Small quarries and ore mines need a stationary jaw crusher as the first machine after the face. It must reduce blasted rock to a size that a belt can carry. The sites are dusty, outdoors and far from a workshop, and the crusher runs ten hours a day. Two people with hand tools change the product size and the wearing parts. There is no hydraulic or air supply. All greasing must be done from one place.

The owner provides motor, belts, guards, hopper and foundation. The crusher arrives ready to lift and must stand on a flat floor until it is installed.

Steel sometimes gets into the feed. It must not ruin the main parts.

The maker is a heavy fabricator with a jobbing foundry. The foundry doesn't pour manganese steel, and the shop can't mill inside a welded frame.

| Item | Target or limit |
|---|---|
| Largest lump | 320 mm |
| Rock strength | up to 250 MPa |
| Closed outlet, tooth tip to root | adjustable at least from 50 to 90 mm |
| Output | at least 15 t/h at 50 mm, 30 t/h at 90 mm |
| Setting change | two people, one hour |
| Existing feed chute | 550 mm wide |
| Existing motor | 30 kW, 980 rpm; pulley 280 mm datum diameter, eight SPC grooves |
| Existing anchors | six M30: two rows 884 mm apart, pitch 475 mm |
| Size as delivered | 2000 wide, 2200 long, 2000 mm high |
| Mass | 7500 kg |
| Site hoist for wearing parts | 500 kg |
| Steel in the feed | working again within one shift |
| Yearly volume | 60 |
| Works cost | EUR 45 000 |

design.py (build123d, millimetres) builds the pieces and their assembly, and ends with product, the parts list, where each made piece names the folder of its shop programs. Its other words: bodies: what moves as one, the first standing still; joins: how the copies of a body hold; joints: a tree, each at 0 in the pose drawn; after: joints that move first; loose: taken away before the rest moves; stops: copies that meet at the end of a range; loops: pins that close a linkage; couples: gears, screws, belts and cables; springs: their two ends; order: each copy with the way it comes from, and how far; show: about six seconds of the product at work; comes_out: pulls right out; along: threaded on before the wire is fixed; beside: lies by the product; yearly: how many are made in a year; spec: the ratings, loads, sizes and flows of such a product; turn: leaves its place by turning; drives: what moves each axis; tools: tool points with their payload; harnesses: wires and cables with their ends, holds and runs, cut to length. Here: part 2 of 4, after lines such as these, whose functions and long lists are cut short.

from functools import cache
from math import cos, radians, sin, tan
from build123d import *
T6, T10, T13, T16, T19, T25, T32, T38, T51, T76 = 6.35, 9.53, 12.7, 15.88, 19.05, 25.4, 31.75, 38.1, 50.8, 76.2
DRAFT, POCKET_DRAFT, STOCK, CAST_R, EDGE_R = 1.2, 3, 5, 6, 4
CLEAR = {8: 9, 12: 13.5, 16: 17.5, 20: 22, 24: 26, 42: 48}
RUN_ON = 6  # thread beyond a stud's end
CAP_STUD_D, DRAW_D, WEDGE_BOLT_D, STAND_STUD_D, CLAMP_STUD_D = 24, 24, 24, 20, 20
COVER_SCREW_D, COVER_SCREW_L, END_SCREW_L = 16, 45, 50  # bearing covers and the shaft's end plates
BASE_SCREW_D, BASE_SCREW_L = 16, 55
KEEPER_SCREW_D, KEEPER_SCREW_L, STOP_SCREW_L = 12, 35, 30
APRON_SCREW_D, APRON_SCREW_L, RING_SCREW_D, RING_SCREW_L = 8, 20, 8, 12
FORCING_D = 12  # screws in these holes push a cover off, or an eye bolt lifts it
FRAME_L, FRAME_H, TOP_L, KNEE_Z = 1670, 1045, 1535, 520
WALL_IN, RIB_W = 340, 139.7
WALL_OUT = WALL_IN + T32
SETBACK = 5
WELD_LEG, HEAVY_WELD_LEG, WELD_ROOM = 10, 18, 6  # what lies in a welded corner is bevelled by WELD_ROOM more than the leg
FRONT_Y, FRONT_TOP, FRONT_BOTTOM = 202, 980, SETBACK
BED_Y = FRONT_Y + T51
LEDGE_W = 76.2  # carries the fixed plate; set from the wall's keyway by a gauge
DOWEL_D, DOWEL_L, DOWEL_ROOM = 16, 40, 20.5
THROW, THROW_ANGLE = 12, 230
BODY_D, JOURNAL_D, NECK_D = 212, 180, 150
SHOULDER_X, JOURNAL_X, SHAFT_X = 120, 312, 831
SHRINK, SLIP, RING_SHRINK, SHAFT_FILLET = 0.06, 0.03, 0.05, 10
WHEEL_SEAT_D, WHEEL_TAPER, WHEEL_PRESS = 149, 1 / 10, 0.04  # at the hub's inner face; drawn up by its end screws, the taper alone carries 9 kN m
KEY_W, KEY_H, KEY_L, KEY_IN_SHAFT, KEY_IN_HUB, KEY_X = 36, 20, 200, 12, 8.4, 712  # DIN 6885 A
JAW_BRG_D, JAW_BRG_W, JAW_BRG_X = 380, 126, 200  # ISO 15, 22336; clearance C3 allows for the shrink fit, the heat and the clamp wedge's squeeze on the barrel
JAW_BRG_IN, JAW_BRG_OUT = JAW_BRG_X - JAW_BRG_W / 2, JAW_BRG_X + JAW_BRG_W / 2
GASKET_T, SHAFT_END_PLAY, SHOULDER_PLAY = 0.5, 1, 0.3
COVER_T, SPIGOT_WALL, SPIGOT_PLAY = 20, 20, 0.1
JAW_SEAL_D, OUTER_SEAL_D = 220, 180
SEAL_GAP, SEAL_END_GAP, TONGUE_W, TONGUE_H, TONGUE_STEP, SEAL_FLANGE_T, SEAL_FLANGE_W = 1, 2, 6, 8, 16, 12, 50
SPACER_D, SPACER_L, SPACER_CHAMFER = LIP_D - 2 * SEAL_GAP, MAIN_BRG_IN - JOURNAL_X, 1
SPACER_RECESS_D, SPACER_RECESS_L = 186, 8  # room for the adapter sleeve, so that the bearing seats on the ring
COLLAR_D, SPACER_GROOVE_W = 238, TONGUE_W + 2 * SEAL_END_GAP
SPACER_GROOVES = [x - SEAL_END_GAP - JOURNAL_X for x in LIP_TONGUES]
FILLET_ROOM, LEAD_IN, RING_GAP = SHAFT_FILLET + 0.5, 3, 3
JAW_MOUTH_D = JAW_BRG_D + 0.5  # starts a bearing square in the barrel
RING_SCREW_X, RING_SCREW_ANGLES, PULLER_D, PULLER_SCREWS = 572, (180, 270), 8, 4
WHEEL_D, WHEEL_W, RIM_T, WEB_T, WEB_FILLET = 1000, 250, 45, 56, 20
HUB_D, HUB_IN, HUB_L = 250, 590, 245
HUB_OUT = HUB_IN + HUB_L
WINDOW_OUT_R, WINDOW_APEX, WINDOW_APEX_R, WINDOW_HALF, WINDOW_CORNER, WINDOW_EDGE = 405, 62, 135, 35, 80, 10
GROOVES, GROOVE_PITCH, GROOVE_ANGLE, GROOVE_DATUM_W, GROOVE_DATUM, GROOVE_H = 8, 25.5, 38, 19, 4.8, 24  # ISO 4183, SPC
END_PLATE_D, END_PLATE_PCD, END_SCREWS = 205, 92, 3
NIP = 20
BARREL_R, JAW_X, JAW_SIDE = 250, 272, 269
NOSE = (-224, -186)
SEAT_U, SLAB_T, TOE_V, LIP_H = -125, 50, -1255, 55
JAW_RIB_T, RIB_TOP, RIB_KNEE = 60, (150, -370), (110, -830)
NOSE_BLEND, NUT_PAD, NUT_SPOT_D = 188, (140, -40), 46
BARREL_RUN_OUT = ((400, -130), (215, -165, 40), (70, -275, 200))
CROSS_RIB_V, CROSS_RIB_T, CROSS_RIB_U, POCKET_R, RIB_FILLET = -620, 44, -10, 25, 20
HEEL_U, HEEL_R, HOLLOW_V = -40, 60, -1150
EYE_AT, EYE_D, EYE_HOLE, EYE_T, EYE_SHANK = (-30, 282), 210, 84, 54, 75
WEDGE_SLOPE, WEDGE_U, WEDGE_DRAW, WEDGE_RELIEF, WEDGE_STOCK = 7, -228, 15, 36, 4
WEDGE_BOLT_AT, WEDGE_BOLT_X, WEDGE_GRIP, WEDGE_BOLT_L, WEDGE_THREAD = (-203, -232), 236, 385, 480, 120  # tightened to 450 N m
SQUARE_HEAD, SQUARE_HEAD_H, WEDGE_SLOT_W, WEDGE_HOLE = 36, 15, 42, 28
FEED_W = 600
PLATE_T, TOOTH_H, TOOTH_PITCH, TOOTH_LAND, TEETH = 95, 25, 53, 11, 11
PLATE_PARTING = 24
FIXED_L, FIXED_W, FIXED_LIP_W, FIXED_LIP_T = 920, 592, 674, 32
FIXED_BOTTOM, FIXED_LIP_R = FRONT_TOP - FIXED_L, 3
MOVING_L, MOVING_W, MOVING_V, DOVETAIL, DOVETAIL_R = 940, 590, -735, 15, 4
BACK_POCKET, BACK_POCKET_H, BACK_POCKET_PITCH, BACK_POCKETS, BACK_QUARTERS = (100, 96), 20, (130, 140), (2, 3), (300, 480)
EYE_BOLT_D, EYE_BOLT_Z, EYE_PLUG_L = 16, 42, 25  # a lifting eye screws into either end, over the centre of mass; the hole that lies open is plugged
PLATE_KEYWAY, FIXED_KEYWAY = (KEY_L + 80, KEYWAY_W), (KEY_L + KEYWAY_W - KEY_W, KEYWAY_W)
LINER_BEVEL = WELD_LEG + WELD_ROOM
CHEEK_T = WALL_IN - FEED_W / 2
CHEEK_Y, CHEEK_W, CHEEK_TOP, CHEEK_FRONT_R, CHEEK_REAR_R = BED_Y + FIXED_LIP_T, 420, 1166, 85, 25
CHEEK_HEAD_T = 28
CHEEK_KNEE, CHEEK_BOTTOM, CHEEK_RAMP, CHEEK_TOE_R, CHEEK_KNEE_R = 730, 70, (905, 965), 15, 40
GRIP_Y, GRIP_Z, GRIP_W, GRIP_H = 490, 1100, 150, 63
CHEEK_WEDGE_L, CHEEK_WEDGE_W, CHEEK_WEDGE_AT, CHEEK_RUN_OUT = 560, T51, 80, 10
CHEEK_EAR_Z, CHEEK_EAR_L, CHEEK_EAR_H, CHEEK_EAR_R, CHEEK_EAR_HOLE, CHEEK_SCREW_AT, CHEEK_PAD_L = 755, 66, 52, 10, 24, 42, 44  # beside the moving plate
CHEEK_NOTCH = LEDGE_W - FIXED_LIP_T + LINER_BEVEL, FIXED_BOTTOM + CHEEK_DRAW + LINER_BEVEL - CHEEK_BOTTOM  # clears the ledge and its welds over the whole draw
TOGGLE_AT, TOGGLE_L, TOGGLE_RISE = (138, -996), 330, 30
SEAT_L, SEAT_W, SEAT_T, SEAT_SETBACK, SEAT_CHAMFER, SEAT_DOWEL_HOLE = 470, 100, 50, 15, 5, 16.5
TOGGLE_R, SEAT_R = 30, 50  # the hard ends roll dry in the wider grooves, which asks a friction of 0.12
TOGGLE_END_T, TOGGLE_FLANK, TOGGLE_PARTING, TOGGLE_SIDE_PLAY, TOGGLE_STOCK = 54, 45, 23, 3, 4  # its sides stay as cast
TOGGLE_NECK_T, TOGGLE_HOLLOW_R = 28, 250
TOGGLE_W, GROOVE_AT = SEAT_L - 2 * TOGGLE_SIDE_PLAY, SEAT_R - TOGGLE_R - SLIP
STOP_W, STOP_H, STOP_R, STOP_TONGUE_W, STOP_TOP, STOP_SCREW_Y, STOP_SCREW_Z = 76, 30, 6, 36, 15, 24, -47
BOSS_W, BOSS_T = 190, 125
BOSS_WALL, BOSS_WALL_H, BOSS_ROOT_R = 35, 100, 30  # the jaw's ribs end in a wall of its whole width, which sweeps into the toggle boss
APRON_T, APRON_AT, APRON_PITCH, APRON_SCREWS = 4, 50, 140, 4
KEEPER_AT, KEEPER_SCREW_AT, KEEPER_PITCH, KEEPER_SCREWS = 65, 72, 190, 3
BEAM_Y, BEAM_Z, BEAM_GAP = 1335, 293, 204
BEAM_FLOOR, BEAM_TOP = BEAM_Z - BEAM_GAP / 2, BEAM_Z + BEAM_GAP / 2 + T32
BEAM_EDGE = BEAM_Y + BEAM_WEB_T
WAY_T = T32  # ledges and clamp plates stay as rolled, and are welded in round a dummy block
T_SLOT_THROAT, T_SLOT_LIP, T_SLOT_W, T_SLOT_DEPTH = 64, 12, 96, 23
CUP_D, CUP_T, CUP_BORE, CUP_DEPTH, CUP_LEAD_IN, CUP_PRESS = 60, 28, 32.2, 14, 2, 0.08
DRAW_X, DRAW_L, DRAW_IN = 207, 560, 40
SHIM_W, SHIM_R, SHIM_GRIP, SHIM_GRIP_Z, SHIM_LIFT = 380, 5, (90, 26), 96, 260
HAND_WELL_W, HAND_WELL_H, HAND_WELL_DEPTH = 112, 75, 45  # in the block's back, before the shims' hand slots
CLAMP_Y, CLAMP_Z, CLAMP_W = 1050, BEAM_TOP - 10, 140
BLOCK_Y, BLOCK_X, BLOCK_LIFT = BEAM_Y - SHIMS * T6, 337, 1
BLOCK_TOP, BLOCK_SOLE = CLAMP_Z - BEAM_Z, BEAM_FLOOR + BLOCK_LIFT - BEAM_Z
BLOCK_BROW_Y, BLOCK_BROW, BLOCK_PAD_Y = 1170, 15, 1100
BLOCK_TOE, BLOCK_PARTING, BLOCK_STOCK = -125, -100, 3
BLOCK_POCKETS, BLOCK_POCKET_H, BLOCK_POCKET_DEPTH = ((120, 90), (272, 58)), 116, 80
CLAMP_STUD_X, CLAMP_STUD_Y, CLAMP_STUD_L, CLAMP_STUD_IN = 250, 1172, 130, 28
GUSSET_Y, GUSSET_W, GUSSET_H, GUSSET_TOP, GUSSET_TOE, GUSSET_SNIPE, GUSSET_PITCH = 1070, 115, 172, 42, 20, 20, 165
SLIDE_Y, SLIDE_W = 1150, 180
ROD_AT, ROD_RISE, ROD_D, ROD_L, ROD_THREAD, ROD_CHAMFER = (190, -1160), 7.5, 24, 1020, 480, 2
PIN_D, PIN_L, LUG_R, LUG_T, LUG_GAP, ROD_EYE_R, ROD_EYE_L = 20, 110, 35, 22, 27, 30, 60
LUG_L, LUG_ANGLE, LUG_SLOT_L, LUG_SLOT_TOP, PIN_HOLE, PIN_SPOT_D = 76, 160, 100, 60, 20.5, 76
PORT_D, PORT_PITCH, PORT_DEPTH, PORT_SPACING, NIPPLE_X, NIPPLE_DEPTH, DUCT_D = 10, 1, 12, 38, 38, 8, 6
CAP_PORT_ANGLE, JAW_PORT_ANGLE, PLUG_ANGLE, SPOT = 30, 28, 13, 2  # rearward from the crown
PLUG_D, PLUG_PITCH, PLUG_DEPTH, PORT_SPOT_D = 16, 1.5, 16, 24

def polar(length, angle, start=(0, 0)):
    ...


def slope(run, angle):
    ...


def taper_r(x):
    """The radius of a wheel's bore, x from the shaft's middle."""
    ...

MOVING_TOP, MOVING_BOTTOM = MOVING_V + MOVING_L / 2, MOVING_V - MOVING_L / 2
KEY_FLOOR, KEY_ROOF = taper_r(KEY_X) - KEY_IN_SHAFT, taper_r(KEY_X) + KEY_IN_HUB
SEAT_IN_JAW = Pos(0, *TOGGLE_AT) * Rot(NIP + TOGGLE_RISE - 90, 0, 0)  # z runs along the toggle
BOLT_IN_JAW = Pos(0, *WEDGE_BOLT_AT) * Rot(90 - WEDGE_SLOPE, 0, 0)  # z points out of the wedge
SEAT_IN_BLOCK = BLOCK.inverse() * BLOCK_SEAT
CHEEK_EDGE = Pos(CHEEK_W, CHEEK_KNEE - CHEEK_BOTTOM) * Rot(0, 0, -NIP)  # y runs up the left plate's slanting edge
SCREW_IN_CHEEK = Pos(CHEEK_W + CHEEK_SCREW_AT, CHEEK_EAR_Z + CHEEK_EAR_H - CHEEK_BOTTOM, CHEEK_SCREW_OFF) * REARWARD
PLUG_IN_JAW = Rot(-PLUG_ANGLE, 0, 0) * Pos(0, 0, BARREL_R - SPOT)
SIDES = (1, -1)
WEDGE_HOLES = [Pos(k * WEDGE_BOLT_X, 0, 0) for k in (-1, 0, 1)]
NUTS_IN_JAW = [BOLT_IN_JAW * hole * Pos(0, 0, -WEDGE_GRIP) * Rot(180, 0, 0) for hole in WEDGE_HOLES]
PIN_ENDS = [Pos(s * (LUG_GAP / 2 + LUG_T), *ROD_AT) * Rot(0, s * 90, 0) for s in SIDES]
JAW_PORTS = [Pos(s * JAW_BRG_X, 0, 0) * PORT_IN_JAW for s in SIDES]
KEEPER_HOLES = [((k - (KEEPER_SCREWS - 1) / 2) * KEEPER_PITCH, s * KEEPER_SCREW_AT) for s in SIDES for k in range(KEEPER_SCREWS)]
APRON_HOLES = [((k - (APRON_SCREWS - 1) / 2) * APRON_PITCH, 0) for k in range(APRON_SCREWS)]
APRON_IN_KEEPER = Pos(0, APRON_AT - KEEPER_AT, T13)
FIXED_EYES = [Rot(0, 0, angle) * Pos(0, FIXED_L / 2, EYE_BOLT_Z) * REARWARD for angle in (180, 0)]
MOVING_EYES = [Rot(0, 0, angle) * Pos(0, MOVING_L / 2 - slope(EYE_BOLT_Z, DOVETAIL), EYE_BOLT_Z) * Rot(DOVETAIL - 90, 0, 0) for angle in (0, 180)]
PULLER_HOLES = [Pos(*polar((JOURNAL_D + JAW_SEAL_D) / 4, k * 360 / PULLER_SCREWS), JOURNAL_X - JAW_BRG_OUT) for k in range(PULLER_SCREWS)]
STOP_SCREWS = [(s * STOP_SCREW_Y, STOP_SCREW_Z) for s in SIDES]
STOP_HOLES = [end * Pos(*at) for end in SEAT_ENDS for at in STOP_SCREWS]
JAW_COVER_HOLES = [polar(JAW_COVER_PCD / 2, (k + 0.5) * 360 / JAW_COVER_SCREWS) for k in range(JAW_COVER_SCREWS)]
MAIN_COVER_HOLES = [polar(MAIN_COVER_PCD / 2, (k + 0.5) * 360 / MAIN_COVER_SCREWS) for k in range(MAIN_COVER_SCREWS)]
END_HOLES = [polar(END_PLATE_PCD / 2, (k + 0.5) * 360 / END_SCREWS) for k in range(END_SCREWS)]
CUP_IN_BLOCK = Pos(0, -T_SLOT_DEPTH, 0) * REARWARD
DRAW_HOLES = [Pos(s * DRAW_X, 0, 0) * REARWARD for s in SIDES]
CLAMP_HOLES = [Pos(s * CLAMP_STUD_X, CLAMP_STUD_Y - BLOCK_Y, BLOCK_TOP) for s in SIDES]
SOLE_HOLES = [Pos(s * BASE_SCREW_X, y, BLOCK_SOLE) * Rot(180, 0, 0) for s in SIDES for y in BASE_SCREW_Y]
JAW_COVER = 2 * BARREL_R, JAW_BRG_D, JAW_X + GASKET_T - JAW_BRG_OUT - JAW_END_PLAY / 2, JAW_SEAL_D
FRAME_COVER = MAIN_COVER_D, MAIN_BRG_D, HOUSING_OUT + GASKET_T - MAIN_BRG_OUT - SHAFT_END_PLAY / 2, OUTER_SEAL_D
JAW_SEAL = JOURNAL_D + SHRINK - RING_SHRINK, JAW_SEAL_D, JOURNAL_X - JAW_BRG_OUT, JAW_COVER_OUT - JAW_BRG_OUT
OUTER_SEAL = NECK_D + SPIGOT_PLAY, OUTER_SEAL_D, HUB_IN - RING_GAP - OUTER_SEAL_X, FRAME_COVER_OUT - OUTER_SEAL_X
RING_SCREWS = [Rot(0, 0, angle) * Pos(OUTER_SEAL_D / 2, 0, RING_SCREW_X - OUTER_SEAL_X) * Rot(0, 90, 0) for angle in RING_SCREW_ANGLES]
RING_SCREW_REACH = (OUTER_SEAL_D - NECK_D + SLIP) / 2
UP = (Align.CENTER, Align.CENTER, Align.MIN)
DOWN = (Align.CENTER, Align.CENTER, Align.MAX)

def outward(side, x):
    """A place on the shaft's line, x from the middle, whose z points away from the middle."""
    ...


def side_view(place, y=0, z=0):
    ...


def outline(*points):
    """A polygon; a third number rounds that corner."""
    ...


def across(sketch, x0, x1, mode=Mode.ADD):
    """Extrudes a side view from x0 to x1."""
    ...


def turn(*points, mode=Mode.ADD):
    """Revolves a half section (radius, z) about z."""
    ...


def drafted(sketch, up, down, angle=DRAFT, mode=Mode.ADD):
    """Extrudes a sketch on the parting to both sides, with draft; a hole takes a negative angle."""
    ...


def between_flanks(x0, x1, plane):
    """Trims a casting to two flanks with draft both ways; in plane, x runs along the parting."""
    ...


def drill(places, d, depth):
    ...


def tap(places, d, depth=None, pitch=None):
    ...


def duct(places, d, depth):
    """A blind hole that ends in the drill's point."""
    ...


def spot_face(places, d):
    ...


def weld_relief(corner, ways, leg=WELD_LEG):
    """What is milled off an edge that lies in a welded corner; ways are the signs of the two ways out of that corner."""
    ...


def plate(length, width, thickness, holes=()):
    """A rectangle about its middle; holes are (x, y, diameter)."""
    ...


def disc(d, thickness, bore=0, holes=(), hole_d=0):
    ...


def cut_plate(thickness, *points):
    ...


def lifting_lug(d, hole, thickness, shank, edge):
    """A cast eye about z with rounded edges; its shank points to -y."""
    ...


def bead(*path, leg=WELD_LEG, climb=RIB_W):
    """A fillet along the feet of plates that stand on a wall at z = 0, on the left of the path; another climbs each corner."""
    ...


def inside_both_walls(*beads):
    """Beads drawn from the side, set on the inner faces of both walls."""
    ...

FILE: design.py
def make_top_welds():
    """On the front wall's top, round the clamp gussets and on the beam, whose groove is filled flush."""
    deck, crest = CLAMP_Z + WAY_T, CLAMP_Z + WAY_T + GUSSET_H
    first, second = [[(y, deck), (y, crest), (y + T25, crest), (y + T25, deck)] for y in (GUSSET_Y, GUSSET_Y + GUSSET_PITCH)]
    runs = [(CLAMP_Y, deck), *first[:2]], first[2:] + second[:2], [*second[2:], (BEAM_Y, deck)], [(BEAM_Y, BEAM_TOP), (FRAME_L, BEAM_TOP)]
    with BuildPart() as part:
        add(inside_both_walls(bead((SETBACK, FRONT_TOP), (BED_Y, FRONT_TOP)), *[bead(*run, leg=HEAVY_WELD_LEG, climb=GUSSET_W) for run in runs]))
        across(outline((BEAM_EDGE, BEAM_TOP), (BEAM_EDGE - HEAVY_WELD_LEG, BEAM_TOP), (BEAM_EDGE, BEAM_TOP - HEAVY_WELD_LEG)), -WALL_IN, WALL_IN)
    return part.part


def make_chamber_weld():
    """Round the fixed plate's bed"""
    return inside_both_walls(bead((BED_Y, FRONT_TOP), (BED_Y, FIXED_BOTTOM), (BED_Y + LEDGE_W, FIXED_BOTTOM), climb=WALL_IN))


def make_guide_welds():
    """Round the block's room"""
    return inside_both_walls(bead((BEAM_Y, BEAM_FLOOR), (BEAM_Y, CLAMP_Z), (CLAMP_Y, CLAMP_Z), leg=HEAVY_WELD_LEG, climb=CLAMP_W), bead((SLIDE_Y, BEAM_FLOOR), (BEAM_Y, BEAM_FLOOR)))


# Crushing chamber

def toothed_section(width, count, shoulder):
    """A jaw plate across its teeth; its dressed back lies on y = 0. shoulder leads from the parting to the outermost tooth."""
    root, half = PLATE_T - TOOTH_H, [(width / 2 - slope(PLATE_PARTING + STOCK, DRAFT), -STOCK), (width / 2, PLATE_PARTING), *shoulder]
    foot, tip = (TOOTH_PITCH - TOOTH_LAND) / 2, TOOTH_LAND / 2
    teeth = [(((count - 1) / 2 - k) * TOOTH_PITCH + x, y, CAST_R) for k in range(count) for x, y in ((foot, root), (tip, PLATE_T), (-tip, PLATE_T), (-foot, root))]
    half += [corner for corner in teeth if 0 < corner[0] < shoulder[-1][0]]
    return outline(*half, *[(-x, *rest) for x, *rest in reversed(half)])


def cast_pocket(length, width, depth, corner, angle):
    """The room of a pocket that opens at z = 0, through the stock of that face."""
    with BuildPart() as part:
        with BuildSketch(Plane.XY.offset(-STOCK)):
            RectangleRounded(length, width, corner)
        extrude(amount=depth + STOCK, taper=angle)
        fillet(part.edges().group_by(Axis.Z)[-1], corner / 2)
    return part.part


def jaw_plate_casting(section, length, end_angle):
    """With stock on the back and the ends, and pockets in the back"""
    end = length / 2 + STOCK
    half = [(end - slope(PLATE_PARTING + STOCK, DRAFT), -STOCK), (end, PLATE_PARTING), (end - slope(PLATE_T, end_angle), PLATE_PARTING + PLATE_T)]
    pocket = cast_pocket(*BACK_POCKET, BACK_POCKET_H, 20, 15)
    with BuildPart() as part:
        extrude(Plane.XZ * section, length, both=True)
        across(outline(*half, *[(-y, z) for y, z in reversed(half)]), -FEED_W, FEED_W, Mode.INTERSECT)
        with GridLocations(*BACK_QUARTERS, 2, 2), GridLocations(*BACK_POCKET_PITCH, *BACK_POCKETS):
            add(pocket, mode=Mode.SUBTRACT)
    return part.part


def fixed_plate_casting():
    """With stock on the faces of its lips as well."""
    root, face = PLATE_T - TOOTH_H, FIXED_LIP_T + STOCK
    lip = [(FIXED_LIP_W / 2 - slope(face - PLATE_PARTING, DRAFT), face), (FIXED_W / 2, face), (FIXED_W / 2 - slope(root - face, DRAFT), root)]
    return jaw_plate_casting(toothed_section(FIXED_LIP_W, TEETH, [(*at, FIXED_LIP_R) for at in lip]), FIXED_L, DRAFT)


def moving_plate_casting():
    edge = [(MOVING_W / 2 - slope(PLATE_T - PLATE_PARTING, DRAFT), PLATE_T, 3)]
    return jaw_plate_casting(toothed_section(MOVING_W, TEETH + 1, edge), MOVING_L, DOVETAIL)


def square_end(end):
    """One end of the fixed plate from the side; its bevel clears the weld on top of the ledge."""
    return [(end * (FIXED_L / 2 - LINER_BEVEL), 0), *[(end * FIXED_L / 2, z) for z in (LINER_BEVEL, PLATE_T + STOCK)]]


def lip_cuts():
    """What is milled off both lips, as (z, x): the seat for the cheek plate, and a bevel that clears the weld between the walls"""
    root, edge = FEED_W / 2 - FIXED_LIP_R, WALL_IN + STOCK
    seats = [[(PLATE_T, s * root), (FIXED_LIP_T, s * root, FIXED_LIP_R), (FIXED_LIP_T, s * edge), (PLATE_T, s * edge)] for s in SIDES]
    return seats + [weld_relief((0, s * WALL_IN), (1, -s)) for s in SIDES]


def lip_corners():
    """What is milled off the lips' ends to clear the welds between ledge and side walls"""
    return [weld_relief((s * WALL_IN, end * FIXED_L / 2), (-s, -end)) for s in SIDES for end in SIDES]


def make_fixed_jaw_plate():
    """Alike at both ends, so that it can be turned over; the cheek plates bear on its side lips."""
    with BuildPart() as part:
        add(fixed_plate_casting())
        across(outline(*square_end(1), *reversed(square_end(-1))), -FEED_W, FEED_W, Mode.INTERSECT)
        for section in lip_cuts():
            extrude(Plane.ZX * outline(*section), FIXED_L, both=True, mode=Mode.SUBTRACT)
        for corner in lip_corners():
            extrude(outline(*corner), PLATE_T, both=True, mode=Mode.SUBTRACT)
        tap(FIXED_EYES, EYE_BOLT_D)
        with BuildSketch():  # the wall's key centres it, and takes what friction leaves of the rock's lift of up to 130 kN
            SlotOverall(*FIXED_KEYWAY)
        extrude(amount=KEY_IN_HUB, mode=Mode.SUBTRACT)
    return part.part


def dovetail(end):
    """One end of the moving plate from the side; its chamfer clears the root of the jaw's lip."""
    blunt = 2 * DOVETAIL_R
    return [(end * (MOVING_L / 2 - blunt), 0), *[(end * (MOVING_L / 2 - slope(z, DOVETAIL)), z) for z in (blunt, PLATE_T + STOCK)]]


def make_moving_jaw_plate():
    """Its teeth face the gaps of the fixed plate; both ends are dovetailed."""
    with BuildPart() as part:
        add(moving_plate_casting())
        across(outline(*dovetail(1), *reversed(dovetail(-1))), -MOVING_W, MOVING_W, Mode.INTERSECT)
        tap(MOVING_EYES, EYE_BOLT_D)
        with BuildSketch():  # the jaw's key centres it
            SlotOverall(*PLATE_KEYWAY, rotation=90)
        extrude(amount=KEY_IN_HUB, mode=Mode.SUBTRACT)
    return part.part


def cheek_casting():
    """The left one. Its head is thinner and leads the rock in; the back, both seating edges and the top of the ear have stock."""
    top, knee = CHEEK_TOP - CHEEK_BOTTOM, CHEEK_KNEE - CHEEK_BOTTOM - slope(STOCK, 90 - NIP)
    y, z = GRIP_Y - CHEEK_Y, GRIP_Z - CHEEK_BOTTOM
    parting, back = Plane.XY.offset(CHEEK_HEAD_T / 2), CHEEK_HEAD_T / 2 + STOCK
    low, high = (height - CHEEK_BOTTOM for height in CHEEK_RAMP)
    ear = [(*at, CHEEK_EAR_R) for at in ring_section(CHEEK_W, CHEEK_W + CHEEK_EAR_L, CHEEK_EAR_Z - CHEEK_BOTTOM, SCREW_IN_CHEEK.position.Y + SPOT)]
    long, tall = CHEEK_NOTCH
    foot = [(*at, CHEEK_TOE_R) for at in ((-STOCK, tall), (long, tall), (long + tall, 0), (CHEEK_W - slope(knee, NIP), 0))]
    with BuildSketch() as grip:
        with BuildLine():
            bow = ThreePointArc((y - GRIP_W / 2, z), (y, z - GRIP_H), (y + GRIP_W / 2, z))
            Line(bow @ 1, bow @ 0)
        make_face()
        fillet(grip.vertices(), CAST_R)
    with BuildPart() as part:
        drafted(parting * outline(*foot, (CHEEK_W, knee, CHEEK_KNEE_R), *ear, (CHEEK_W, top, CHEEK_REAR_R), (-STOCK, top, CHEEK_FRONT_R)), CHEEK_T, back)
        across(outline((-top, -STOCK), (2 * top, -STOCK), (2 * top, CHEEK_HEAD_T), (high, CHEEK_HEAD_T, CHEEK_KNEE_R), (low, CHEEK_T, CHEEK_KNEE_R), (-top, CHEEK_T)),
               -CHEEK_W, 2 * CHEEK_W, Mode.INTERSECT)
        drafted(parting * grip.sketch, CHEEK_T, back, -POCKET_DRAFT, Mode.SUBTRACT)
        fillet([e for e in part.edges() if min(v.Z for v in e.vertices()) > CHEEK_HEAD_T - 1], EDGE_R)
    return part.part


def cheek_seat():
    """Across the slanting edge: a bevel that clears the wedge's weld, and the dovetail that bears on the wedge."""
    ridge = LINER_BEVEL / (1 + slope(1, DOVETAIL))
    return [(-LINER_BEVEL - STOCK, -STOCK), *[(-slope(z, DOVETAIL), z) for z in (ridge, CHEEK_T + STOCK)]]


@cache
def make_left_cheek_plate():
    """The spring pack on its ear presses it down between the fixed plate's lip and the wall's wedge; the origin is the lower front corner of its back."""
    seat = outline(*cheek_seat(), (CHEEK_T, CHEEK_T + STOCK), (CHEEK_T, -STOCK))
    with BuildPart() as edge_cut:  # it stops short of the ear
        extrude(CHEEK_EDGE * Plane.XZ.location * seat, CHEEK_TOP, both=True)
        split(bisect_by=Plane.ZX.offset(CHEEK_EDGE.position.Y + CHEEK_RUN_OUT), keep=Keep.BOTTOM)
    with BuildPart() as part:
        add(cheek_casting())
        for face in (Plane.XY, Plane.YZ):
            split(bisect_by=face, keep=Keep.TOP)
        add(edge_cut.part, mode=Mode.SUBTRACT)
        with Locations(SCREW_IN_CHEEK):
            Box(CHEEK_PAD_L, 2 * CHEEK_T, CHEEK_T, align=UP, mode=Mode.SUBTRACT)
        drill([SCREW_IN_CHEEK], CHEEK_EAR_HOLE, CHEEK_EAR_H + STOCK)
    return part.part


def make_right_cheek_plate():
    with BuildPart() as part:
        mirror(make_left_cheek_plate(), Plane.XY)
    return part.part


# Swing jaw

def under_nose(u, stock=0):
    return u, NOSE[1] - slope(u - NOSE[0], WEDGE_SLOPE) - stock


def on_lip(u, stock=0):
    return u, MOVING_BOTTOM + slope(SEAT_U - u, DOVETAIL) + stock


def plate_seat():
    """What is milled out for the moving plate and its wedge, from the side."""
    clear = NOSE[0] - 2 * STOCK
    return [under_nose(clear), (*under_nose(SEAT_U), 2 * DOVETAIL_R), (*on_lip(SEAT_U), DOVETAIL_R), on_lip(clear)]


def jaw_pocket(*points):
    """The room between two ribs, about x = 0."""
    width = JAW_X - 1.5 * JAW_RIB_T
    with BuildPart() as part:
        across(outline(*points), -width / 2, width / 2)
        fillet([e for face in part.faces().filter_by(Axis.X) for e in face.edges()], RIB_FILLET)
    return part.part


def seat_section(place, run_out):
    """What is milled out for a toggle seat and its keepers, from the side"""
    face, floor, root = -SEAT_SETBACK, -SEAT_SETBACK - SEAT_T, SEAT_CHAMFER
    near, far, wall = -BOSS_W / 2 - run_out, BOSS_W / 2 + 2 * STOCK, SEAT_W / 2
    section = (near, BOSS_T), (near, face, BOSS_ROOT_R), (-wall, face), (-wall, floor, root), (wall, floor, root), (wall, face), (far, face), (far, BOSS_T)
    return [(*side_view(place, y, z), *radius) for y, z, *radius in section]


def seat_holes(place):
    """The places of the keepers' screws and of the seat's dowel."""
    return [place * Pos(*at, -SEAT_SETBACK) for at in KEEPER_HOLES], [place * Pos(0, 0, -SEAT_SETBACK - SEAT_T)]


def seat_slot(place, run_out):
    screws, dowel = seat_holes(place)
    across(outline(*seat_section(place, run_out)), -WALL_OUT, WALL_OUT, Mode.SUBTRACT)
    tap(screws, KEEPER_SCREW_D)
    drill(dowel, DOWEL_D, DOWEL_L / 2)


def jaw_casting():
    """y is u, z is v. With stock on the barrel's ends, in its bore, and under plate and toggle seat."""
    floor, rise, lip = SEAT_U + SLAB_T, NIP + TOGGLE_RISE, SEAT_U - LIP_H
    wall = -BOSS_W / 2 - BOSS_ROOT_R
    boss_top, boss_root, boss_bottom = (side_view(SEAT_IN_JAW, y, STOCK - SEAT_SETBACK) for y in (wall - BOSS_WALL, wall + STOCK, BOSS_W / 2))
    wall_top, wall_end = (side_view(SEAT_IN_JAW, y, BOSS_WALL_H - SEAT_SETBACK) for y in (wall - BOSS_WALL, -BOSS_W / 2))
    pad_top, pad_bottom = (side_view(BOLT_IN_JAW, y, -WEDGE_GRIP - SPOT) for y in NUT_PAD)
    rib_top, rib_bottom = CROSS_RIB_V + CROSS_RIB_T / 2, CROSS_RIB_V - CROSS_RIB_T / 2
    eye = Pos(0, *EYE_AT) * Plane.XZ.location * lifting_lug(EYE_D, EYE_HOLE, EYE_T, EYE_SHANK, 10)
    with BuildPart() as part:
        # nose, plate seat with its lip, toggle boss, ribs and barrel
        across(outline((0, 0, 20), (*polar(BARREL_R - 0.5, NOSE_BLEND), 10), (*under_nose(NOSE[0], STOCK), 8), (*under_nose(SEAT_U - STOCK, STOCK), CAST_R),
                       (*on_lip(SEAT_U - STOCK, STOCK), CAST_R), (*on_lip(lip, STOCK), 8), (lip, TOE_V, 20), (HEEL_U, TOE_V, HEEL_R), (*boss_bottom, 8), (*boss_root, BOSS_ROOT_R - STOCK),
                       (*RIB_KNEE, 200), (*RIB_TOP, 100), (*pad_bottom, 40), (*pad_top, 8)), -JAW_SIDE, JAW_SIDE)
        fillet([e for face in part.faces().filter_by(Axis.X) for e in face.edges()], CAST_R)
        Cylinder(BARREL_R, 2 * (JAW_X + STOCK), rotation=(0, 90, 0))
        # open back, with a low cross rib, and the hollow under the toggle boss
        with Locations(*[(s * (JAW_X - JAW_RIB_T / 2) / 2, 0, 0) for s in SIDES]):
            add(jaw_pocket((floor, BARREL_RUN_OUT[-1][1], POCKET_R), (floor, rib_top, POCKET_R), (CROSS_RIB_U, rib_top, RIB_FILLET),
                           (CROSS_RIB_U, rib_bottom, RIB_FILLET), (floor, rib_bottom, POCKET_R),
                           (floor, boss_top[1] - slope(boss_top[0] - floor, rise), POCKET_R), (*wall_top, RIB_FILLET), wall_end,
                           polar(TOGGLE_L, rise, wall_end), *BARREL_RUN_OUT), mode=Mode.SUBTRACT)
            add(jaw_pocket((*side_view(SEAT_IN_JAW, -SEAT_W / 4, -BOSS_T), POCKET_R), (floor, HOLLOW_V, POCKET_R), (floor, TOE_V - HEEL_R),
                           side_view(SEAT_IN_JAW, BOSS_W, -BOSS_T)), mode=Mode.SUBTRACT)
        with BuildSketch(SEAT_IN_JAW * Plane.YZ.location):
            RectangleRounded(SEAT_W - 2 * STOCK, 2 * (SEAT_SETBACK + SEAT_T - STOCK), CAST_R)
        extrude(amount=JAW_X, both=True, mode=Mode.SUBTRACT)
        Cylinder(JAW_BRG_D / 2 - STOCK, 4 * JAW_X, rotation=(0, 90, 0), mode=Mode.SUBTRACT)
        # lug of the tension rod
        with BuildSketch(Plane.YZ):
            with Locations(polar(LUG_L / 2, LUG_ANGLE, ROD_AT)):
                SlotCenterToCenter(LUG_L, 2 * LUG_R, rotation=LUG_ANGLE)
        extrude(amount=LUG_GAP / 2 + LUG_T + SPOT, both=True)
        body = part.part
        add(eye)
        fillet(new_edges(body, eye, combined=part.part), CAST_R)
    return part.part


def make_swing_jaw():
    ends = [outward(s, JAW_X) for s in SIDES]
    with BuildPart() as part:
        add(jaw_casting())
        # cover screws, and one bore H7 right through, so that the shaft goes in and out with both bearings on it
        spot_face(ends, 3 * BARREL_R)
        drill(ends[:1], JAW_BRG_D, 2 * JAW_X)
        drill(ends, JAW_MOUTH_D, LEAD_IN)
        tap([end * Pos(*at) for end in ends for at in JAW_COVER_HOLES], COVER_SCREW_D)
        # seats of the plate, its key and bolts, and the toggle
        across(outline(*plate_seat()), -JAW_X, JAW_X, Mode.SUBTRACT)
        with BuildSketch(Plane.XZ.offset(-SEAT_U)):
            with Locations((0, MOVING_V)):
                SlotOverall(KEY_L, KEY_W, rotation=90)
        extrude(amount=-KEY_IN_SHAFT, mode=Mode.SUBTRACT)
        spot_face(NUTS_IN_JAW, NUT_SPOT_D)
        drill(NUTS_IN_JAW, CLEAR[WEDGE_BOLT_D], WEDGE_GRIP)
        seat_slot(SEAT_IN_JAW, BOSS_ROOT_R)
        # fork of the tension rod
        with BuildSketch(Pos(0, ROD_AT[0], ROD_AT[1] + LUG_SLOT_TOP)):
            SlotOverall(LUG_SLOT_L, LUG_GAP, rotation=90)
        extrude(amount=-2 * LUG_L, mode=Mode.SUBTRACT)
        spot_face(PIN_ENDS, PIN_SPOT_D)
        drill(PIN_ENDS[:1], PIN_HOLE, LUG_GAP + 2 * LUG_T)
        # grease inlets and the relief plug
        spot_face(JAW_PORTS + [PLUG_IN_JAW], PORT_SPOT_D)
        tap(JAW_PORTS, PORT_D, PORT_DEPTH, PORT_PITCH)
        tap([PLUG_IN_JAW], PLUG_D, PLUG_DEPTH, PLUG_PITCH)
        drill(JAW_PORTS + [PLUG_IN_JAW], DUCT_D, BARREL_R - JAW_BRG_D / 2)
    return part.part


def wedge_side(u, stock=0):
    """The wedge's upper and lower face at a depth u, from the side, about its bolts."""
    on_plate = u, MOVING_TOP - slope(SEAT_U - u, DOVETAIL) - stock
    return [side_view(BOLT_IN_JAW.inverse(), *at) for at in (under_nose(u, -stock), on_plate)]


def wedge_casting():
    """With stock on both wedge faces; it is parted under the bolts' heads."""
    (top, brow), (low, chin) = wedge_side(WEDGE_U, WEDGE_STOCK)
    (_, back), heel = wedge_side(SEAT_U - WEDGE_DRAW, WEDGE_STOCK)
    low += slope(chin, WEDGE_SLOPE + DOVETAIL)
    with BuildPart() as part:
        across(outline((top + slope(brow, DRAFT), 0), (top, brow, CAST_R), (low + slope(chin, POCKET_DRAFT), chin, CAST_R), (low, 0), (*heel, CAST_R),
                       (top - WEDGE_RELIEF, back - slope(WEDGE_RELIEF, WEDGE_SLOPE), CAST_R), (top, back + WEDGE_RELIEF, CAST_R)), -MOVING_W, MOVING_W)
        between_flanks(-MOVING_W / 2, MOVING_W / 2, Plane.XZ)
    return part.part


def make_clamp_wedge():
    """Drawn rearward between the jaw's nose and the plate's dovetail; the origin is under the middle bolt's head."""
    with BuildPart() as part:
        add(wedge_casting())
        across(outline(*wedge_side(SEAT_U), *reversed(wedge_side(WEDGE_U - STOCK))), -MOVING_W, MOVING_W, Mode.INTERSECT)
        with Locations(*WEDGE_HOLES):  # slots keep the square heads from turning
            Box(WEDGE_SLOT_W, MOVING_W, MOVING_W, align=UP, mode=Mode.SUBTRACT)
            Hole(WEDGE_HOLE / 2)
    return part.part


def gasket(d, bore, holes):
    return disc(d - 4, GASKET_T, bore + 1, holes, CLEAR[COVER_SCREW_D] + 0.5)


def make_jaw_cover_gasket():
    return gasket(*JAW_COVER[:2], JAW_COVER_HOLES)


def make_frame_cover_gasket():
    return gasket(*FRAME_COVER[:2], MAIN_COVER_HOLES)


def tongues(hub_d):
    """The inner radii of a labyrinth's two tongues."""
    return [hub_d / 2 + k * TONGUE_STEP for k in (1, 2)]


def cover_casting(d, bore, spigot, hub_d):
    """Parted in the middle of its flange; the recess inside the spigot stays as cast."""
    hole, rim, top, end = hub_d / 2 - STOCK, d / 2 + STOCK, COVER_T + STOCK, -spigot - STOCK
    wall, neck, bulge, lean = bore / 2 - SPIGOT_WALL, bore / 2 + STOCK, slope(COVER_T, DRAFT), slope(-end, POCKET_DRAFT)
    with BuildPart() as part:
        turn((hole, 0), (wall - lean, 0, CAST_R), (wall, end), (neck, end), (neck + lean, -STOCK, CAST_R), (rim, -STOCK), (rim + bulge, COVER_T / 2), (rim, top),
             (hole, top), (hole - 2 * bulge, COVER_T / 2))
    return part.part


def cover_outside(d, bore, spigot, hub_d):
    r = (bore - SPIGOT_PLAY) / 2
    return [(0, -spigot), (r - 1.5, -spigot), (r, 1.5 - spigot), (r, 0), (d / 2 - 1.5, 0), (d / 2, 1.5), (d / 2, COVER_T - 2), (d / 2 - 2, COVER_T), (0, COVER_T)]


def ring_section(r0, r1, z0, z1):
    return [(r0, z0), (r1, z0), (r1, z1), (r0, z1)]


def cover_grooves(hub_d):
    return [ring_section(r - SEAL_GAP, r + TONGUE_W + SEAL_GAP, COVER_T - TONGUE_H, COVER_T + STOCK) for r in tongues(hub_d)]


def forcing_holes(holes):
    """Two places on a cover's face, opposite each other and midway between screws."""
    return [Rot(0, 0, angle + 180 / len(holes)) * Pos(*holes[0], COVER_T) for angle in (0, 180)]


def bearing_cover(sizes, holes):
    """Bears on z = 0, with its spigot below and two labyrinth grooves in its outer face."""
    hub_d = sizes[-1]
    with BuildPart() as part:
        add(cover_casting(*sizes))
        turn(*cover_outside(*sizes), mode=Mode.INTERSECT)
        Hole(hub_d / 2 + SEAL_GAP)
        for groove in cover_grooves(hub_d):
            turn(*groove, mode=Mode.SUBTRACT)
        drill([(*at, COVER_T) for at in holes], CLEAR[COVER_SCREW_D], COVER_T)
        tap(forcing_holes(holes), FORCING_D, COVER_T)
    return part.part


def make_jaw_cover():
    return bearing_cover(JAW_COVER, JAW_COVER_HOLES)


def make_frame_cover():
    return bearing_cover(FRAME_COVER, MAIN_COVER_HOLES)


# Shaft and wheels

def eccentric_profile(stock=0):
    """Half of the middle part, about the eccentric's axis: body and journal p6."""
    journal = (JOURNAL_D + SHRINK) / 2
    return [(BODY_D / 2, 0), (BODY_D / 2, SHOULDER_X), (journal + stock, SHOULDER_X, SHAFT_FILLET), (journal + stock, JOURNAL_X - 2), (journal - 0.5, JOURNAL_X)]


def neck_profile(stock=0):
    """One end, about the main axis: the sleeve's neck, which runs into the wheel's taper without a step."""
    neck, tight = (NECK_D - SLIP) / 2, WHEEL_PRESS / 2
    knee, end = HUB_IN - 2 * (neck - tight - taper_r(HUB_IN)) / WHEEL_TAPER, SHAFT_X - 2
    return [(neck + SHAFT_FILLET + 0.3, JOURNAL_X), (neck + stock, JOURNAL_X, SHAFT_FILLET), (neck + stock, knee),
            (taper_r(end) + tight + stock, end), (taper_r(end) - 2, SHAFT_X), (0, SHAFT_X)]


def make_eccentric_shaft():
    """Along z about its middle; the eccentric stands toward +x"""
    with BuildPart() as eccentric:
        turn((0, 0), *eccentric_profile(), (0, JOURNAL_X))
    with BuildPart() as part:
        turn((0, 0), *neck_profile())
        with Locations((THROW, 0, 0)):
            Cylinder(eccentric_profile()[-1][0], SHAFT_X, align=UP, mode=Mode.INTERSECT)  # the jaw bearing passes over the neck's fillet
            add(eccentric.part)
        with BuildSketch(Plane.YZ.offset(KEY_FLOOR)):
            with Locations((0, KEY_X)):
                SlotOverall(KEY_L, KEY_W, rotation=90)
        extrude(amount=KEY_H, mode=Mode.SUBTRACT)
        tap([(*at, SHAFT_X) for at in END_HOLES], COVER_SCREW_D)
        mirror(about=Plane.XY)
    return part.part


def bore_profile(d, length, lead_in):
    return [(d / 2 + lead_in, 0), (d / 2, lead_in), (d / 2, length)]


def grease_ring_profiles():
    """Outside and bore."""
    width, rim, hub = JAW_BRG_IN - SHOULDER_X, JAW_BRG_D / 2 - SEAL_GAP, JAW_SEAL_D / 2
    return [(rim, 0), (rim, width - RING_GAP), (hub, width - RING_GAP), (hub, width)], bore_profile(JOURNAL_D + 2 * SPIGOT_PLAY, width, FILLET_ROOM)


def make_grease_ring():
    """Keeps the grease in the jaw bearing; a puller's plate behind it draws the bearing off by its inner ring"""
    outside, bore = grease_ring_profiles()
    with BuildPart() as part:
        turn(*outside, *reversed(bore))
    return part.part


def seal_outside(bore, hub_d, length, cover_face):
    hub, flange, crest = hub_d / 2, cover_face + SEAL_END_GAP, tongues(hub_d)[-1] + TONGUE_W
    rim, tips, back = hub + SEAL_FLANGE_W, flange - TONGUE_H, flange + SEAL_FLANGE_T
    return [(hub - 1, 0), (hub, 1), (hub, tips), (crest, tips), (crest, flange), (rim, flange), (rim, back - 1), (rim - 1, back), (hub, back), (hub, length)]


def seal_grooves(bore, hub_d, length, cover_face):
    flange, (first, second) = cover_face + SEAL_END_GAP, tongues(hub_d)
    return [ring_section(*radii, flange - TONGUE_H - 1, flange) for radii in ((hub_d / 2, first), (first + TONGUE_W, second))]

def seal_bore(bore, hub_d, length, cover_face):
    return bore_profile(bore, length, 1.5)


def seal_ring(*sizes):
    """A sleeve whose flange carries the labyrinth's tongues"""
    with BuildPart() as part:
        turn(*seal_outside(*sizes), *reversed(seal_bore(*sizes)))
        for groove in seal_grooves(*sizes):
            turn(*groove, mode=Mode.SUBTRACT)
    return part.part


def make_jaw_seal_ring():
    """A light shrink fit, with tapped holes for a puller"""
    with BuildPart() as part:
        add(seal_ring(*JAW_SEAL))
        tap(PULLER_HOLES, PULLER_D)
    return part.part


def make_outer_seal_ring():
    """Set to its cover by a feeler and held by two set screws, clear of both the bearing's sleeve and the wheel"""
    with BuildPart() as part:
        add(seal_ring(*OUTER_SEAL))
        tap(RING_SCREWS, RING_SCREW_D, RING_SCREW_REACH + RUN_ON)
    return part.part


def spacer_outside():
    """From the jaw's side over the collars to the shoulder that the bearing seats on."""
    rim, end = COLLAR_D / 2, SPACER_GROOVES[-1] + TONGUE_STEP
    return [(rim - SPACER_CHAMFER, 0), (rim, SPACER_CHAMFER), (rim, end), (SPACER_D / 2, end), (SPACER_D / 2, SPACER_L)]


def make_spacer_ring():
    """Its three collars and the housing's two tongues are the frame bearing's inner labyrinth; the first collar flings grit off"""
    with BuildPart() as part:
        turn(*spacer_outside(), *reversed(bore_profile(NECK_D + SPIGOT_PLAY, SPACER_L, FILLET_ROOM)))
        drill([(0, 0, SPACER_L)], SPACER_RECESS_D, SPACER_RECESS_L)
        for z in SPACER_GROOVES:
            turn(*ring_section(SPACER_D / 2, COLLAR_D, z, z + SPACER_GROOVE_W), mode=Mode.SUBTRACT)
    return part.part


def wheel_casting():
    """Parted in the middle of the web, which is left whole toward -x as a counterweight to the eccentric."""
    middle, hub, rim, top, bore = WHEEL_W / 2, HUB_D / 2, WHEEL_D / 2 - RIM_T, WHEEL_D / 2 + STOCK, taper_r(HUB_OUT) - STOCK
    web0, web1 = middle - WEB_T / 2, middle + WEB_T / 2
    lean = slope(web0, POCKET_DRAFT)
    with BuildSketch() as window:
        Circle(WINDOW_OUT_R)
        add(outline((0, WINDOW_APEX, WINDOW_APEX_R), *[polar(WHEEL_D, 90 - s * WINDOW_HALF, (0, WINDOW_APEX)) for s in SIDES]), mode=Mode.INTERSECT)
        fillet(window.vertices().sort_by(Axis.Y)[-2:], WINDOW_CORNER)
    with BuildPart() as part:
        turn((bore, -STOCK), (hub, -STOCK, 2 * CAST_R), (hub + lean, web0, WEB_FILLET), (rim - lean, web0, WEB_FILLET), (rim, -STOCK), (top, -STOCK),
             (top + slope(middle, DRAFT), middle), (top, WHEEL_W + STOCK), (rim, WHEEL_W + STOCK), (rim - lean, web1, WEB_FILLET), (hub + lean, web1, WEB_FILLET),
             (hub, HUB_L + STOCK, 2 * CAST_R), (bore, HUB_L + STOCK))
        for angle in (0, -90, -180):
            drafted(Pos(0, 0, middle) * Rot(0, 0, angle) * window.sketch, WEB_T / 2, WEB_T / 2, -POCKET_DRAFT, Mode.SUBTRACT)
        web = part.faces().filter_by(Axis.Z).filter_by_position(Axis.Z, web0 - 1, web1 + 1)
        fillet([e for face in web for wire in face.inner_wires() if len(wire.edges()) > 1 for e in wire.edges()], WINDOW_EDGE)
    return part.part


def wheel_profiles():
    """The rim with both faces, the outer face of the hub, and its taper bore."""
    top = WHEEL_D / 2
    rim = [(0, 0), (top - 2, 0), (top, 2), (top, WHEEL_W - 2), (top - 2, WHEEL_W), (0, WHEEL_W)]
    bore = [(taper_r(HUB_IN) + LEAD_IN, 0), *[(taper_r(HUB_IN + z), z) for z in (LEAD_IN, HUB_L)]]
    return rim, ring_section(0, HUB_D / 2 + STOCK, HUB_L, WHEEL_W + STOCK), bore


@cache
def make_flywheel():
    """About z from the hub's inner face."""
    rim, hub_face, bore = wheel_profiles()
    with BuildPart() as part:
        add(wheel_casting())
        turn(*rim, mode=Mode.INTERSECT)
        turn(*hub_face, mode=Mode.SUBTRACT)
        turn((0, 0), *bore, (0, HUB_L), mode=Mode.SUBTRACT)
        with BuildSketch():
            Rectangle(KEY_ROOF, KEY_W, align=(Align.MIN, Align.CENTER))
        extrude(amount=HUB_L, mode=Mode.SUBTRACT)
    return part.part


def belt_grooves():
    datum = WHEEL_D / 2 - GROOVE_DATUM
    flank = [(r, GROOVE_DATUM_W / 2 + slope(r - datum, GROOVE_ANGLE / 2)) for r in (WHEEL_D / 2 + 1, WHEEL_D / 2 - GROOVE_H)]
    section = flank + [(r, -z) for r, z in reversed(flank)]
    return [[(r, WHEEL_W / 2 + (k - (GROOVES - 1) / 2) * GROOVE_PITCH + z) for r, z in section] for k in range(GROOVES)]


def make_pulley():
    """The flywheel's casting, with belt grooves."""
    with BuildPart() as part:
        add(make_flywheel())
        for groove in belt_grooves():
            turn(*groove, mode=Mode.SUBTRACT)
    return part.part


def make_end_plate():
    return disc(END_PLATE_D, T19, holes=END_HOLES, hole_d=CLEAR[COVER_SCREW_D])


# Toggle, setting gear and tension rod

def toggle_hollow(stock=0):
    """The hollow across the toggle's upper face, from the side: two flanks, rounded so that only the arc meets the plate."""
    radius = TOGGLE_HOLLOW_R - stock
    apex = TOGGLE_END_T / 2 - TOGGLE_NECK_T - TOGGLE_HOLLOW_R + radius / cos(radians(TOGGLE_RISE))
    left, right = [(s * TOGGLE_L / 2, apex - slope(TOGGLE_L / 2, TOGGLE_RISE)) for s in SIDES]
    return [left, (0, apex, radius), right]


def toggle_casting():
    """+z is downward in the machine; with stock on both ends, on the underside and in the hollow."""
    half = TOGGLE_END_T / 2
    end = [(TOGGLE_L / 2 + TOGGLE_R + STOCK - slope(abs(z - TOGGLE_PARTING), DRAFT), z) for z in (-half, TOGGLE_PARTING, half + TOGGLE_STOCK)]
    with BuildPart() as part:
        across(outline(*end, *[(-y, z) for y, z in reversed(end)]), -TOGGLE_W, TOGGLE_W)
        across(outline(*toggle_hollow(TOGGLE_STOCK)), -TOGGLE_W, TOGGLE_W, Mode.SUBTRACT)
        between_flanks(-TOGGLE_W / 2, TOGGLE_W / 2, Plane.XZ.shift_origin((0, 0, TOGGLE_PARTING)))
    return part.part


def toggle_nose(end):
    """One end from the side: two flanks, rounded to the radius that rolls."""
    apex = TOGGLE_L / 2 + TOGGLE_R / cos(radians(TOGGLE_FLANK))
    heel = apex - slope(TOGGLE_END_T, TOGGLE_FLANK)
    return [(end * heel, -TOGGLE_END_T), (end * apex, 0, TOGGLE_R), (end * heel, TOGGLE_END_T), *[(end * (apex + STOCK), s * TOGGLE_END_T) for s in SIDES]]


def make_toggle_plate():
    """The overload fuse, about its middle: a straight strut whose milled neck endures 600 kN and snaps at about 1500, so that the halves drop out"""
    with BuildPart() as part:
        add(toggle_casting())
        split(bisect_by=Plane.XY.offset(TOGGLE_END_T / 2), keep=Keep.BOTTOM)
        for section in (toggle_hollow(), *map(toggle_nose, SIDES)):
            across(outline(*section), -TOGGLE_W, TOGGLE_W, Mode.SUBTRACT)
    return part.part


def make_toggle_seat():
    """The origin is the centre of the toggle's end, which lies in the bottom of the wider groove"""
    with BuildPart() as part:
        with Locations((0, 0, -SEAT_SETBACK)):
            Box(SEAT_L, SEAT_W - SPIGOT_PLAY, SEAT_T, align=DOWN)
        chamfer(part.edges().filter_by(Axis.X).group_by(Axis.Z)[0], SEAT_CHAMFER)
        with Locations((0, 0, GROOVE_AT)):
            Cylinder(SEAT_R, SEAT_L, rotation=(0, 90, 0), mode=Mode.SUBTRACT)
        duct([Pos(0, 0, -SEAT_SETBACK - SEAT_T) * Rot(180, 0, 0)], SEAT_DOWEL_HOLE, DOWEL_ROOM)
        tap(STOP_HOLES, KEEPER_SCREW_D)
    return part.part


def make_toggle_stop():
    """Its tongue keeps the toggle from walking out, and leaves the groove's end open for grit to fall from"""
    low, high = STOP_SCREW_Z - STOP_H / 2, STOP_SCREW_Z + STOP_H / 2
    half = [(STOP_W / 2, low), (STOP_W / 2, high), (STOP_TONGUE_W / 2, high), (STOP_TONGUE_W / 2, STOP_TOP)]
    with BuildPart() as part:
        add(cut_plate(T10, *[(s * x, y, STOP_R) for s in SIDES for x, y in half[::s]]))
        with Locations(*STOP_SCREWS):
            Hole(CLEAR[KEEPER_SCREW_D] / 2)
    return part.part


def make_seat_keeper():
    """All four are alike; the jaw's upper one carries the dust apron"""
    with BuildPart() as part:
        add(plate(SEAT_L, T51, T13, [(x, y - KEEPER_AT, CLEAR[KEEPER_SCREW_D]) for x, y in KEEPER_HOLES if y > 0]))
        tap([APRON_IN_KEEPER * Pos(*at) for at in APRON_HOLES], APRON_SCREW_D)
    return part.part


def make_dust_apron():
    """Its edge wipes the toggle's head and closes the jaw's groove, which faces upward; about its row of holes"""
    with BuildPart() as part:
        add(cut_plate(APRON_T, *ring_section(-TOGGLE_W / 2, TOGGLE_W / 2, TOGGLE_END_T / 2 - APRON_AT, T19 / 2)))
        with Locations(*APRON_HOLES):
            Hole(CLEAR[APRON_SCREW_D] / 2)
    return part.part


def make_apron_strip():
    return plate(TOGGLE_W, T19, T6, [(*at, CLEAR[APRON_SCREW_D]) for at in APRON_HOLES])


def block_casting():
    """With stock on back, sole, top and toggle face, and a hand well and four pockets in the back"""
    lean = slope(STOCK - BLOCK_PARTING, DRAFT)
    top, sole = BLOCK_TOP + BLOCK_STOCK, BLOCK_SOLE - BLOCK_STOCK
    brow, chin = (side_view(SEAT_IN_BLOCK, s * BOSS_W / 2, STOCK - SEAT_SETBACK) for s in SIDES)
    with BuildPart() as part:
        across(outline((STOCK, sole), (STOCK, top), (BLOCK_PARTING, top + lean), (BLOCK_PAD_Y - BLOCK_Y, top, 2 * CAST_R), (*brow, 2 * CAST_R), (*chin, 2 * CAST_R),
                       (BLOCK_TOE, sole, 2 * CAST_R), (BLOCK_PARTING, sole - lean)), -WALL_IN, WALL_IN)
        between_flanks(-BLOCK_X, BLOCK_X, Plane((0, BLOCK_PARTING, 0)))
        # the brow falls away between the two pads under the clamp plates
        with Locations(Pos(0, BLOCK_BROW_Y - BLOCK_Y, BLOCK_TOP) * Rot(180 + BLOCK_BROW, 0, 0) * Pos(0, 0, -SEAT_T)):
            add(cast_pocket(2 * (WALL_IN - CLAMP_W) + SEAT_T / 2, 2 * BOSS_W, SEAT_T, POCKET_R, 15), mode=Mode.SUBTRACT)
        with Locations(Pos(0, 0, BLOCK_TOP) * Rot(90, 0, 0)):
            add(cast_pocket(HAND_WELL_W, 2 * HAND_WELL_H, HAND_WELL_DEPTH, 2 * CAST_R, POCKET_DRAFT), mode=Mode.SUBTRACT)
        for x, width in BLOCK_POCKETS:
            with Locations(*[Pos(s * x, 0, (top + sole) / 2) * Rot(90, 0, 0) for s in SIDES]):
                add(cast_pocket(width, BLOCK_POCKET_H, BLOCK_POCKET_DEPTH, POCKET_R, POCKET_DRAFT), mode=Mode.SUBTRACT)
    return part.part


def t_slot():
    """The jack fork's slot in the block's back, from above"""
    half = [(T_SLOT_THROAT / 2, STOCK), (T_SLOT_THROAT / 2, -T_SLOT_LIP), (T_SLOT_W / 2, -T_SLOT_LIP), (T_SLOT_W / 2, -T_SLOT_DEPTH)]
    return half + [(-x, y) for x, y in reversed(half)]


def block_bevels():
    """What is milled off the block's four edges to clear the welds of its guides, as (z, x)"""
    return [weld_relief((z, s * WALL_IN), (-up, -s), leg) for z, up, leg in ((BLOCK_TOP, 1, HEAVY_WELD_LEG), (BLOCK_SOLE, -1, WELD_LEG)) for s in SIDES]


def back_bevels():
    """What lets the block reach the web past the welds there: its two upright edges from above, and its top edge beside the shims from the side"""
    return [weld_relief((s * WALL_IN, 0), (-s, -1), HEAVY_WELD_LEG) for s in SIDES], weld_relief((0, BLOCK_TOP), (-1, -1), HEAVY_WELD_LEG)


def make_adjusting_block():
    """The origin is where the jack screw's axis meets its back."""
    uprights, top_edge = back_bevels()
    with BuildPart() as part:
        add(block_casting())
        across(outline((0, BLOCK_SOLE), (0, BLOCK_TOP), (-WALL_IN, BLOCK_TOP), (-WALL_IN, BLOCK_SOLE)), -WALL_IN, WALL_IN, Mode.INTERSECT)
        for bevel in block_bevels():
            extrude(Plane.ZX * outline(*bevel), WALL_IN, both=True, mode=Mode.SUBTRACT)
        for bevel in uprights:
            extrude(outline(*bevel), BEAM_GAP, both=True, mode=Mode.SUBTRACT)
        for s in SIDES:
            across(outline(*top_edge), *sorted((s * SHIM_W / 2, s * WALL_IN)), Mode.SUBTRACT)
        seat_slot(SEAT_IN_BLOCK, SEAT_T)
        tap(DRAW_HOLES, DRAW_D, DRAW_IN + RUN_ON)
        tap(CLAMP_HOLES, CLAMP_STUD_D, CLAMP_STUD_IN + RUN_ON)
        tap(SOLE_HOLES, BASE_SCREW_D)
        extrude(outline(*t_slot()), BEAM_GAP, both=True, mode=Mode.SUBTRACT)
        drill([CUP_IN_BLOCK], CUP_D, CUP_T)
    return part.part


def make_thrust_cup():
    """Pressed into the block's back; the jack screw's point turns dry in its graphite-plugged bronze"""
    with BuildPart() as part:
        Cylinder((CUP_D + CUP_PRESS) / 2, CUP_T, align=DOWN)
        chamfer(part.edges().sort_by(Axis.Z)[0], CUP_LEAD_IN)
        drill([(0, 0, 0)], CUP_BORE, CUP_DEPTH)
    return part.part


def slotted_plate(width, top, thickness, slot_w):
    """Drops in over the jack screw"""
    bottom = BEAM_FLOOR - BEAM_Z
    with BuildPart() as part:
        with BuildSketch():
            with Locations((0, bottom)):
                RectangleRounded(width, top - bottom, SHIM_R, align=(Align.CENTER, Align.MIN))
                SlotCenterToCenter(-2 * bottom, slot_w, rotation=90, mode=Mode.SUBTRACT)
        extrude(amount=thickness)
    return part.part
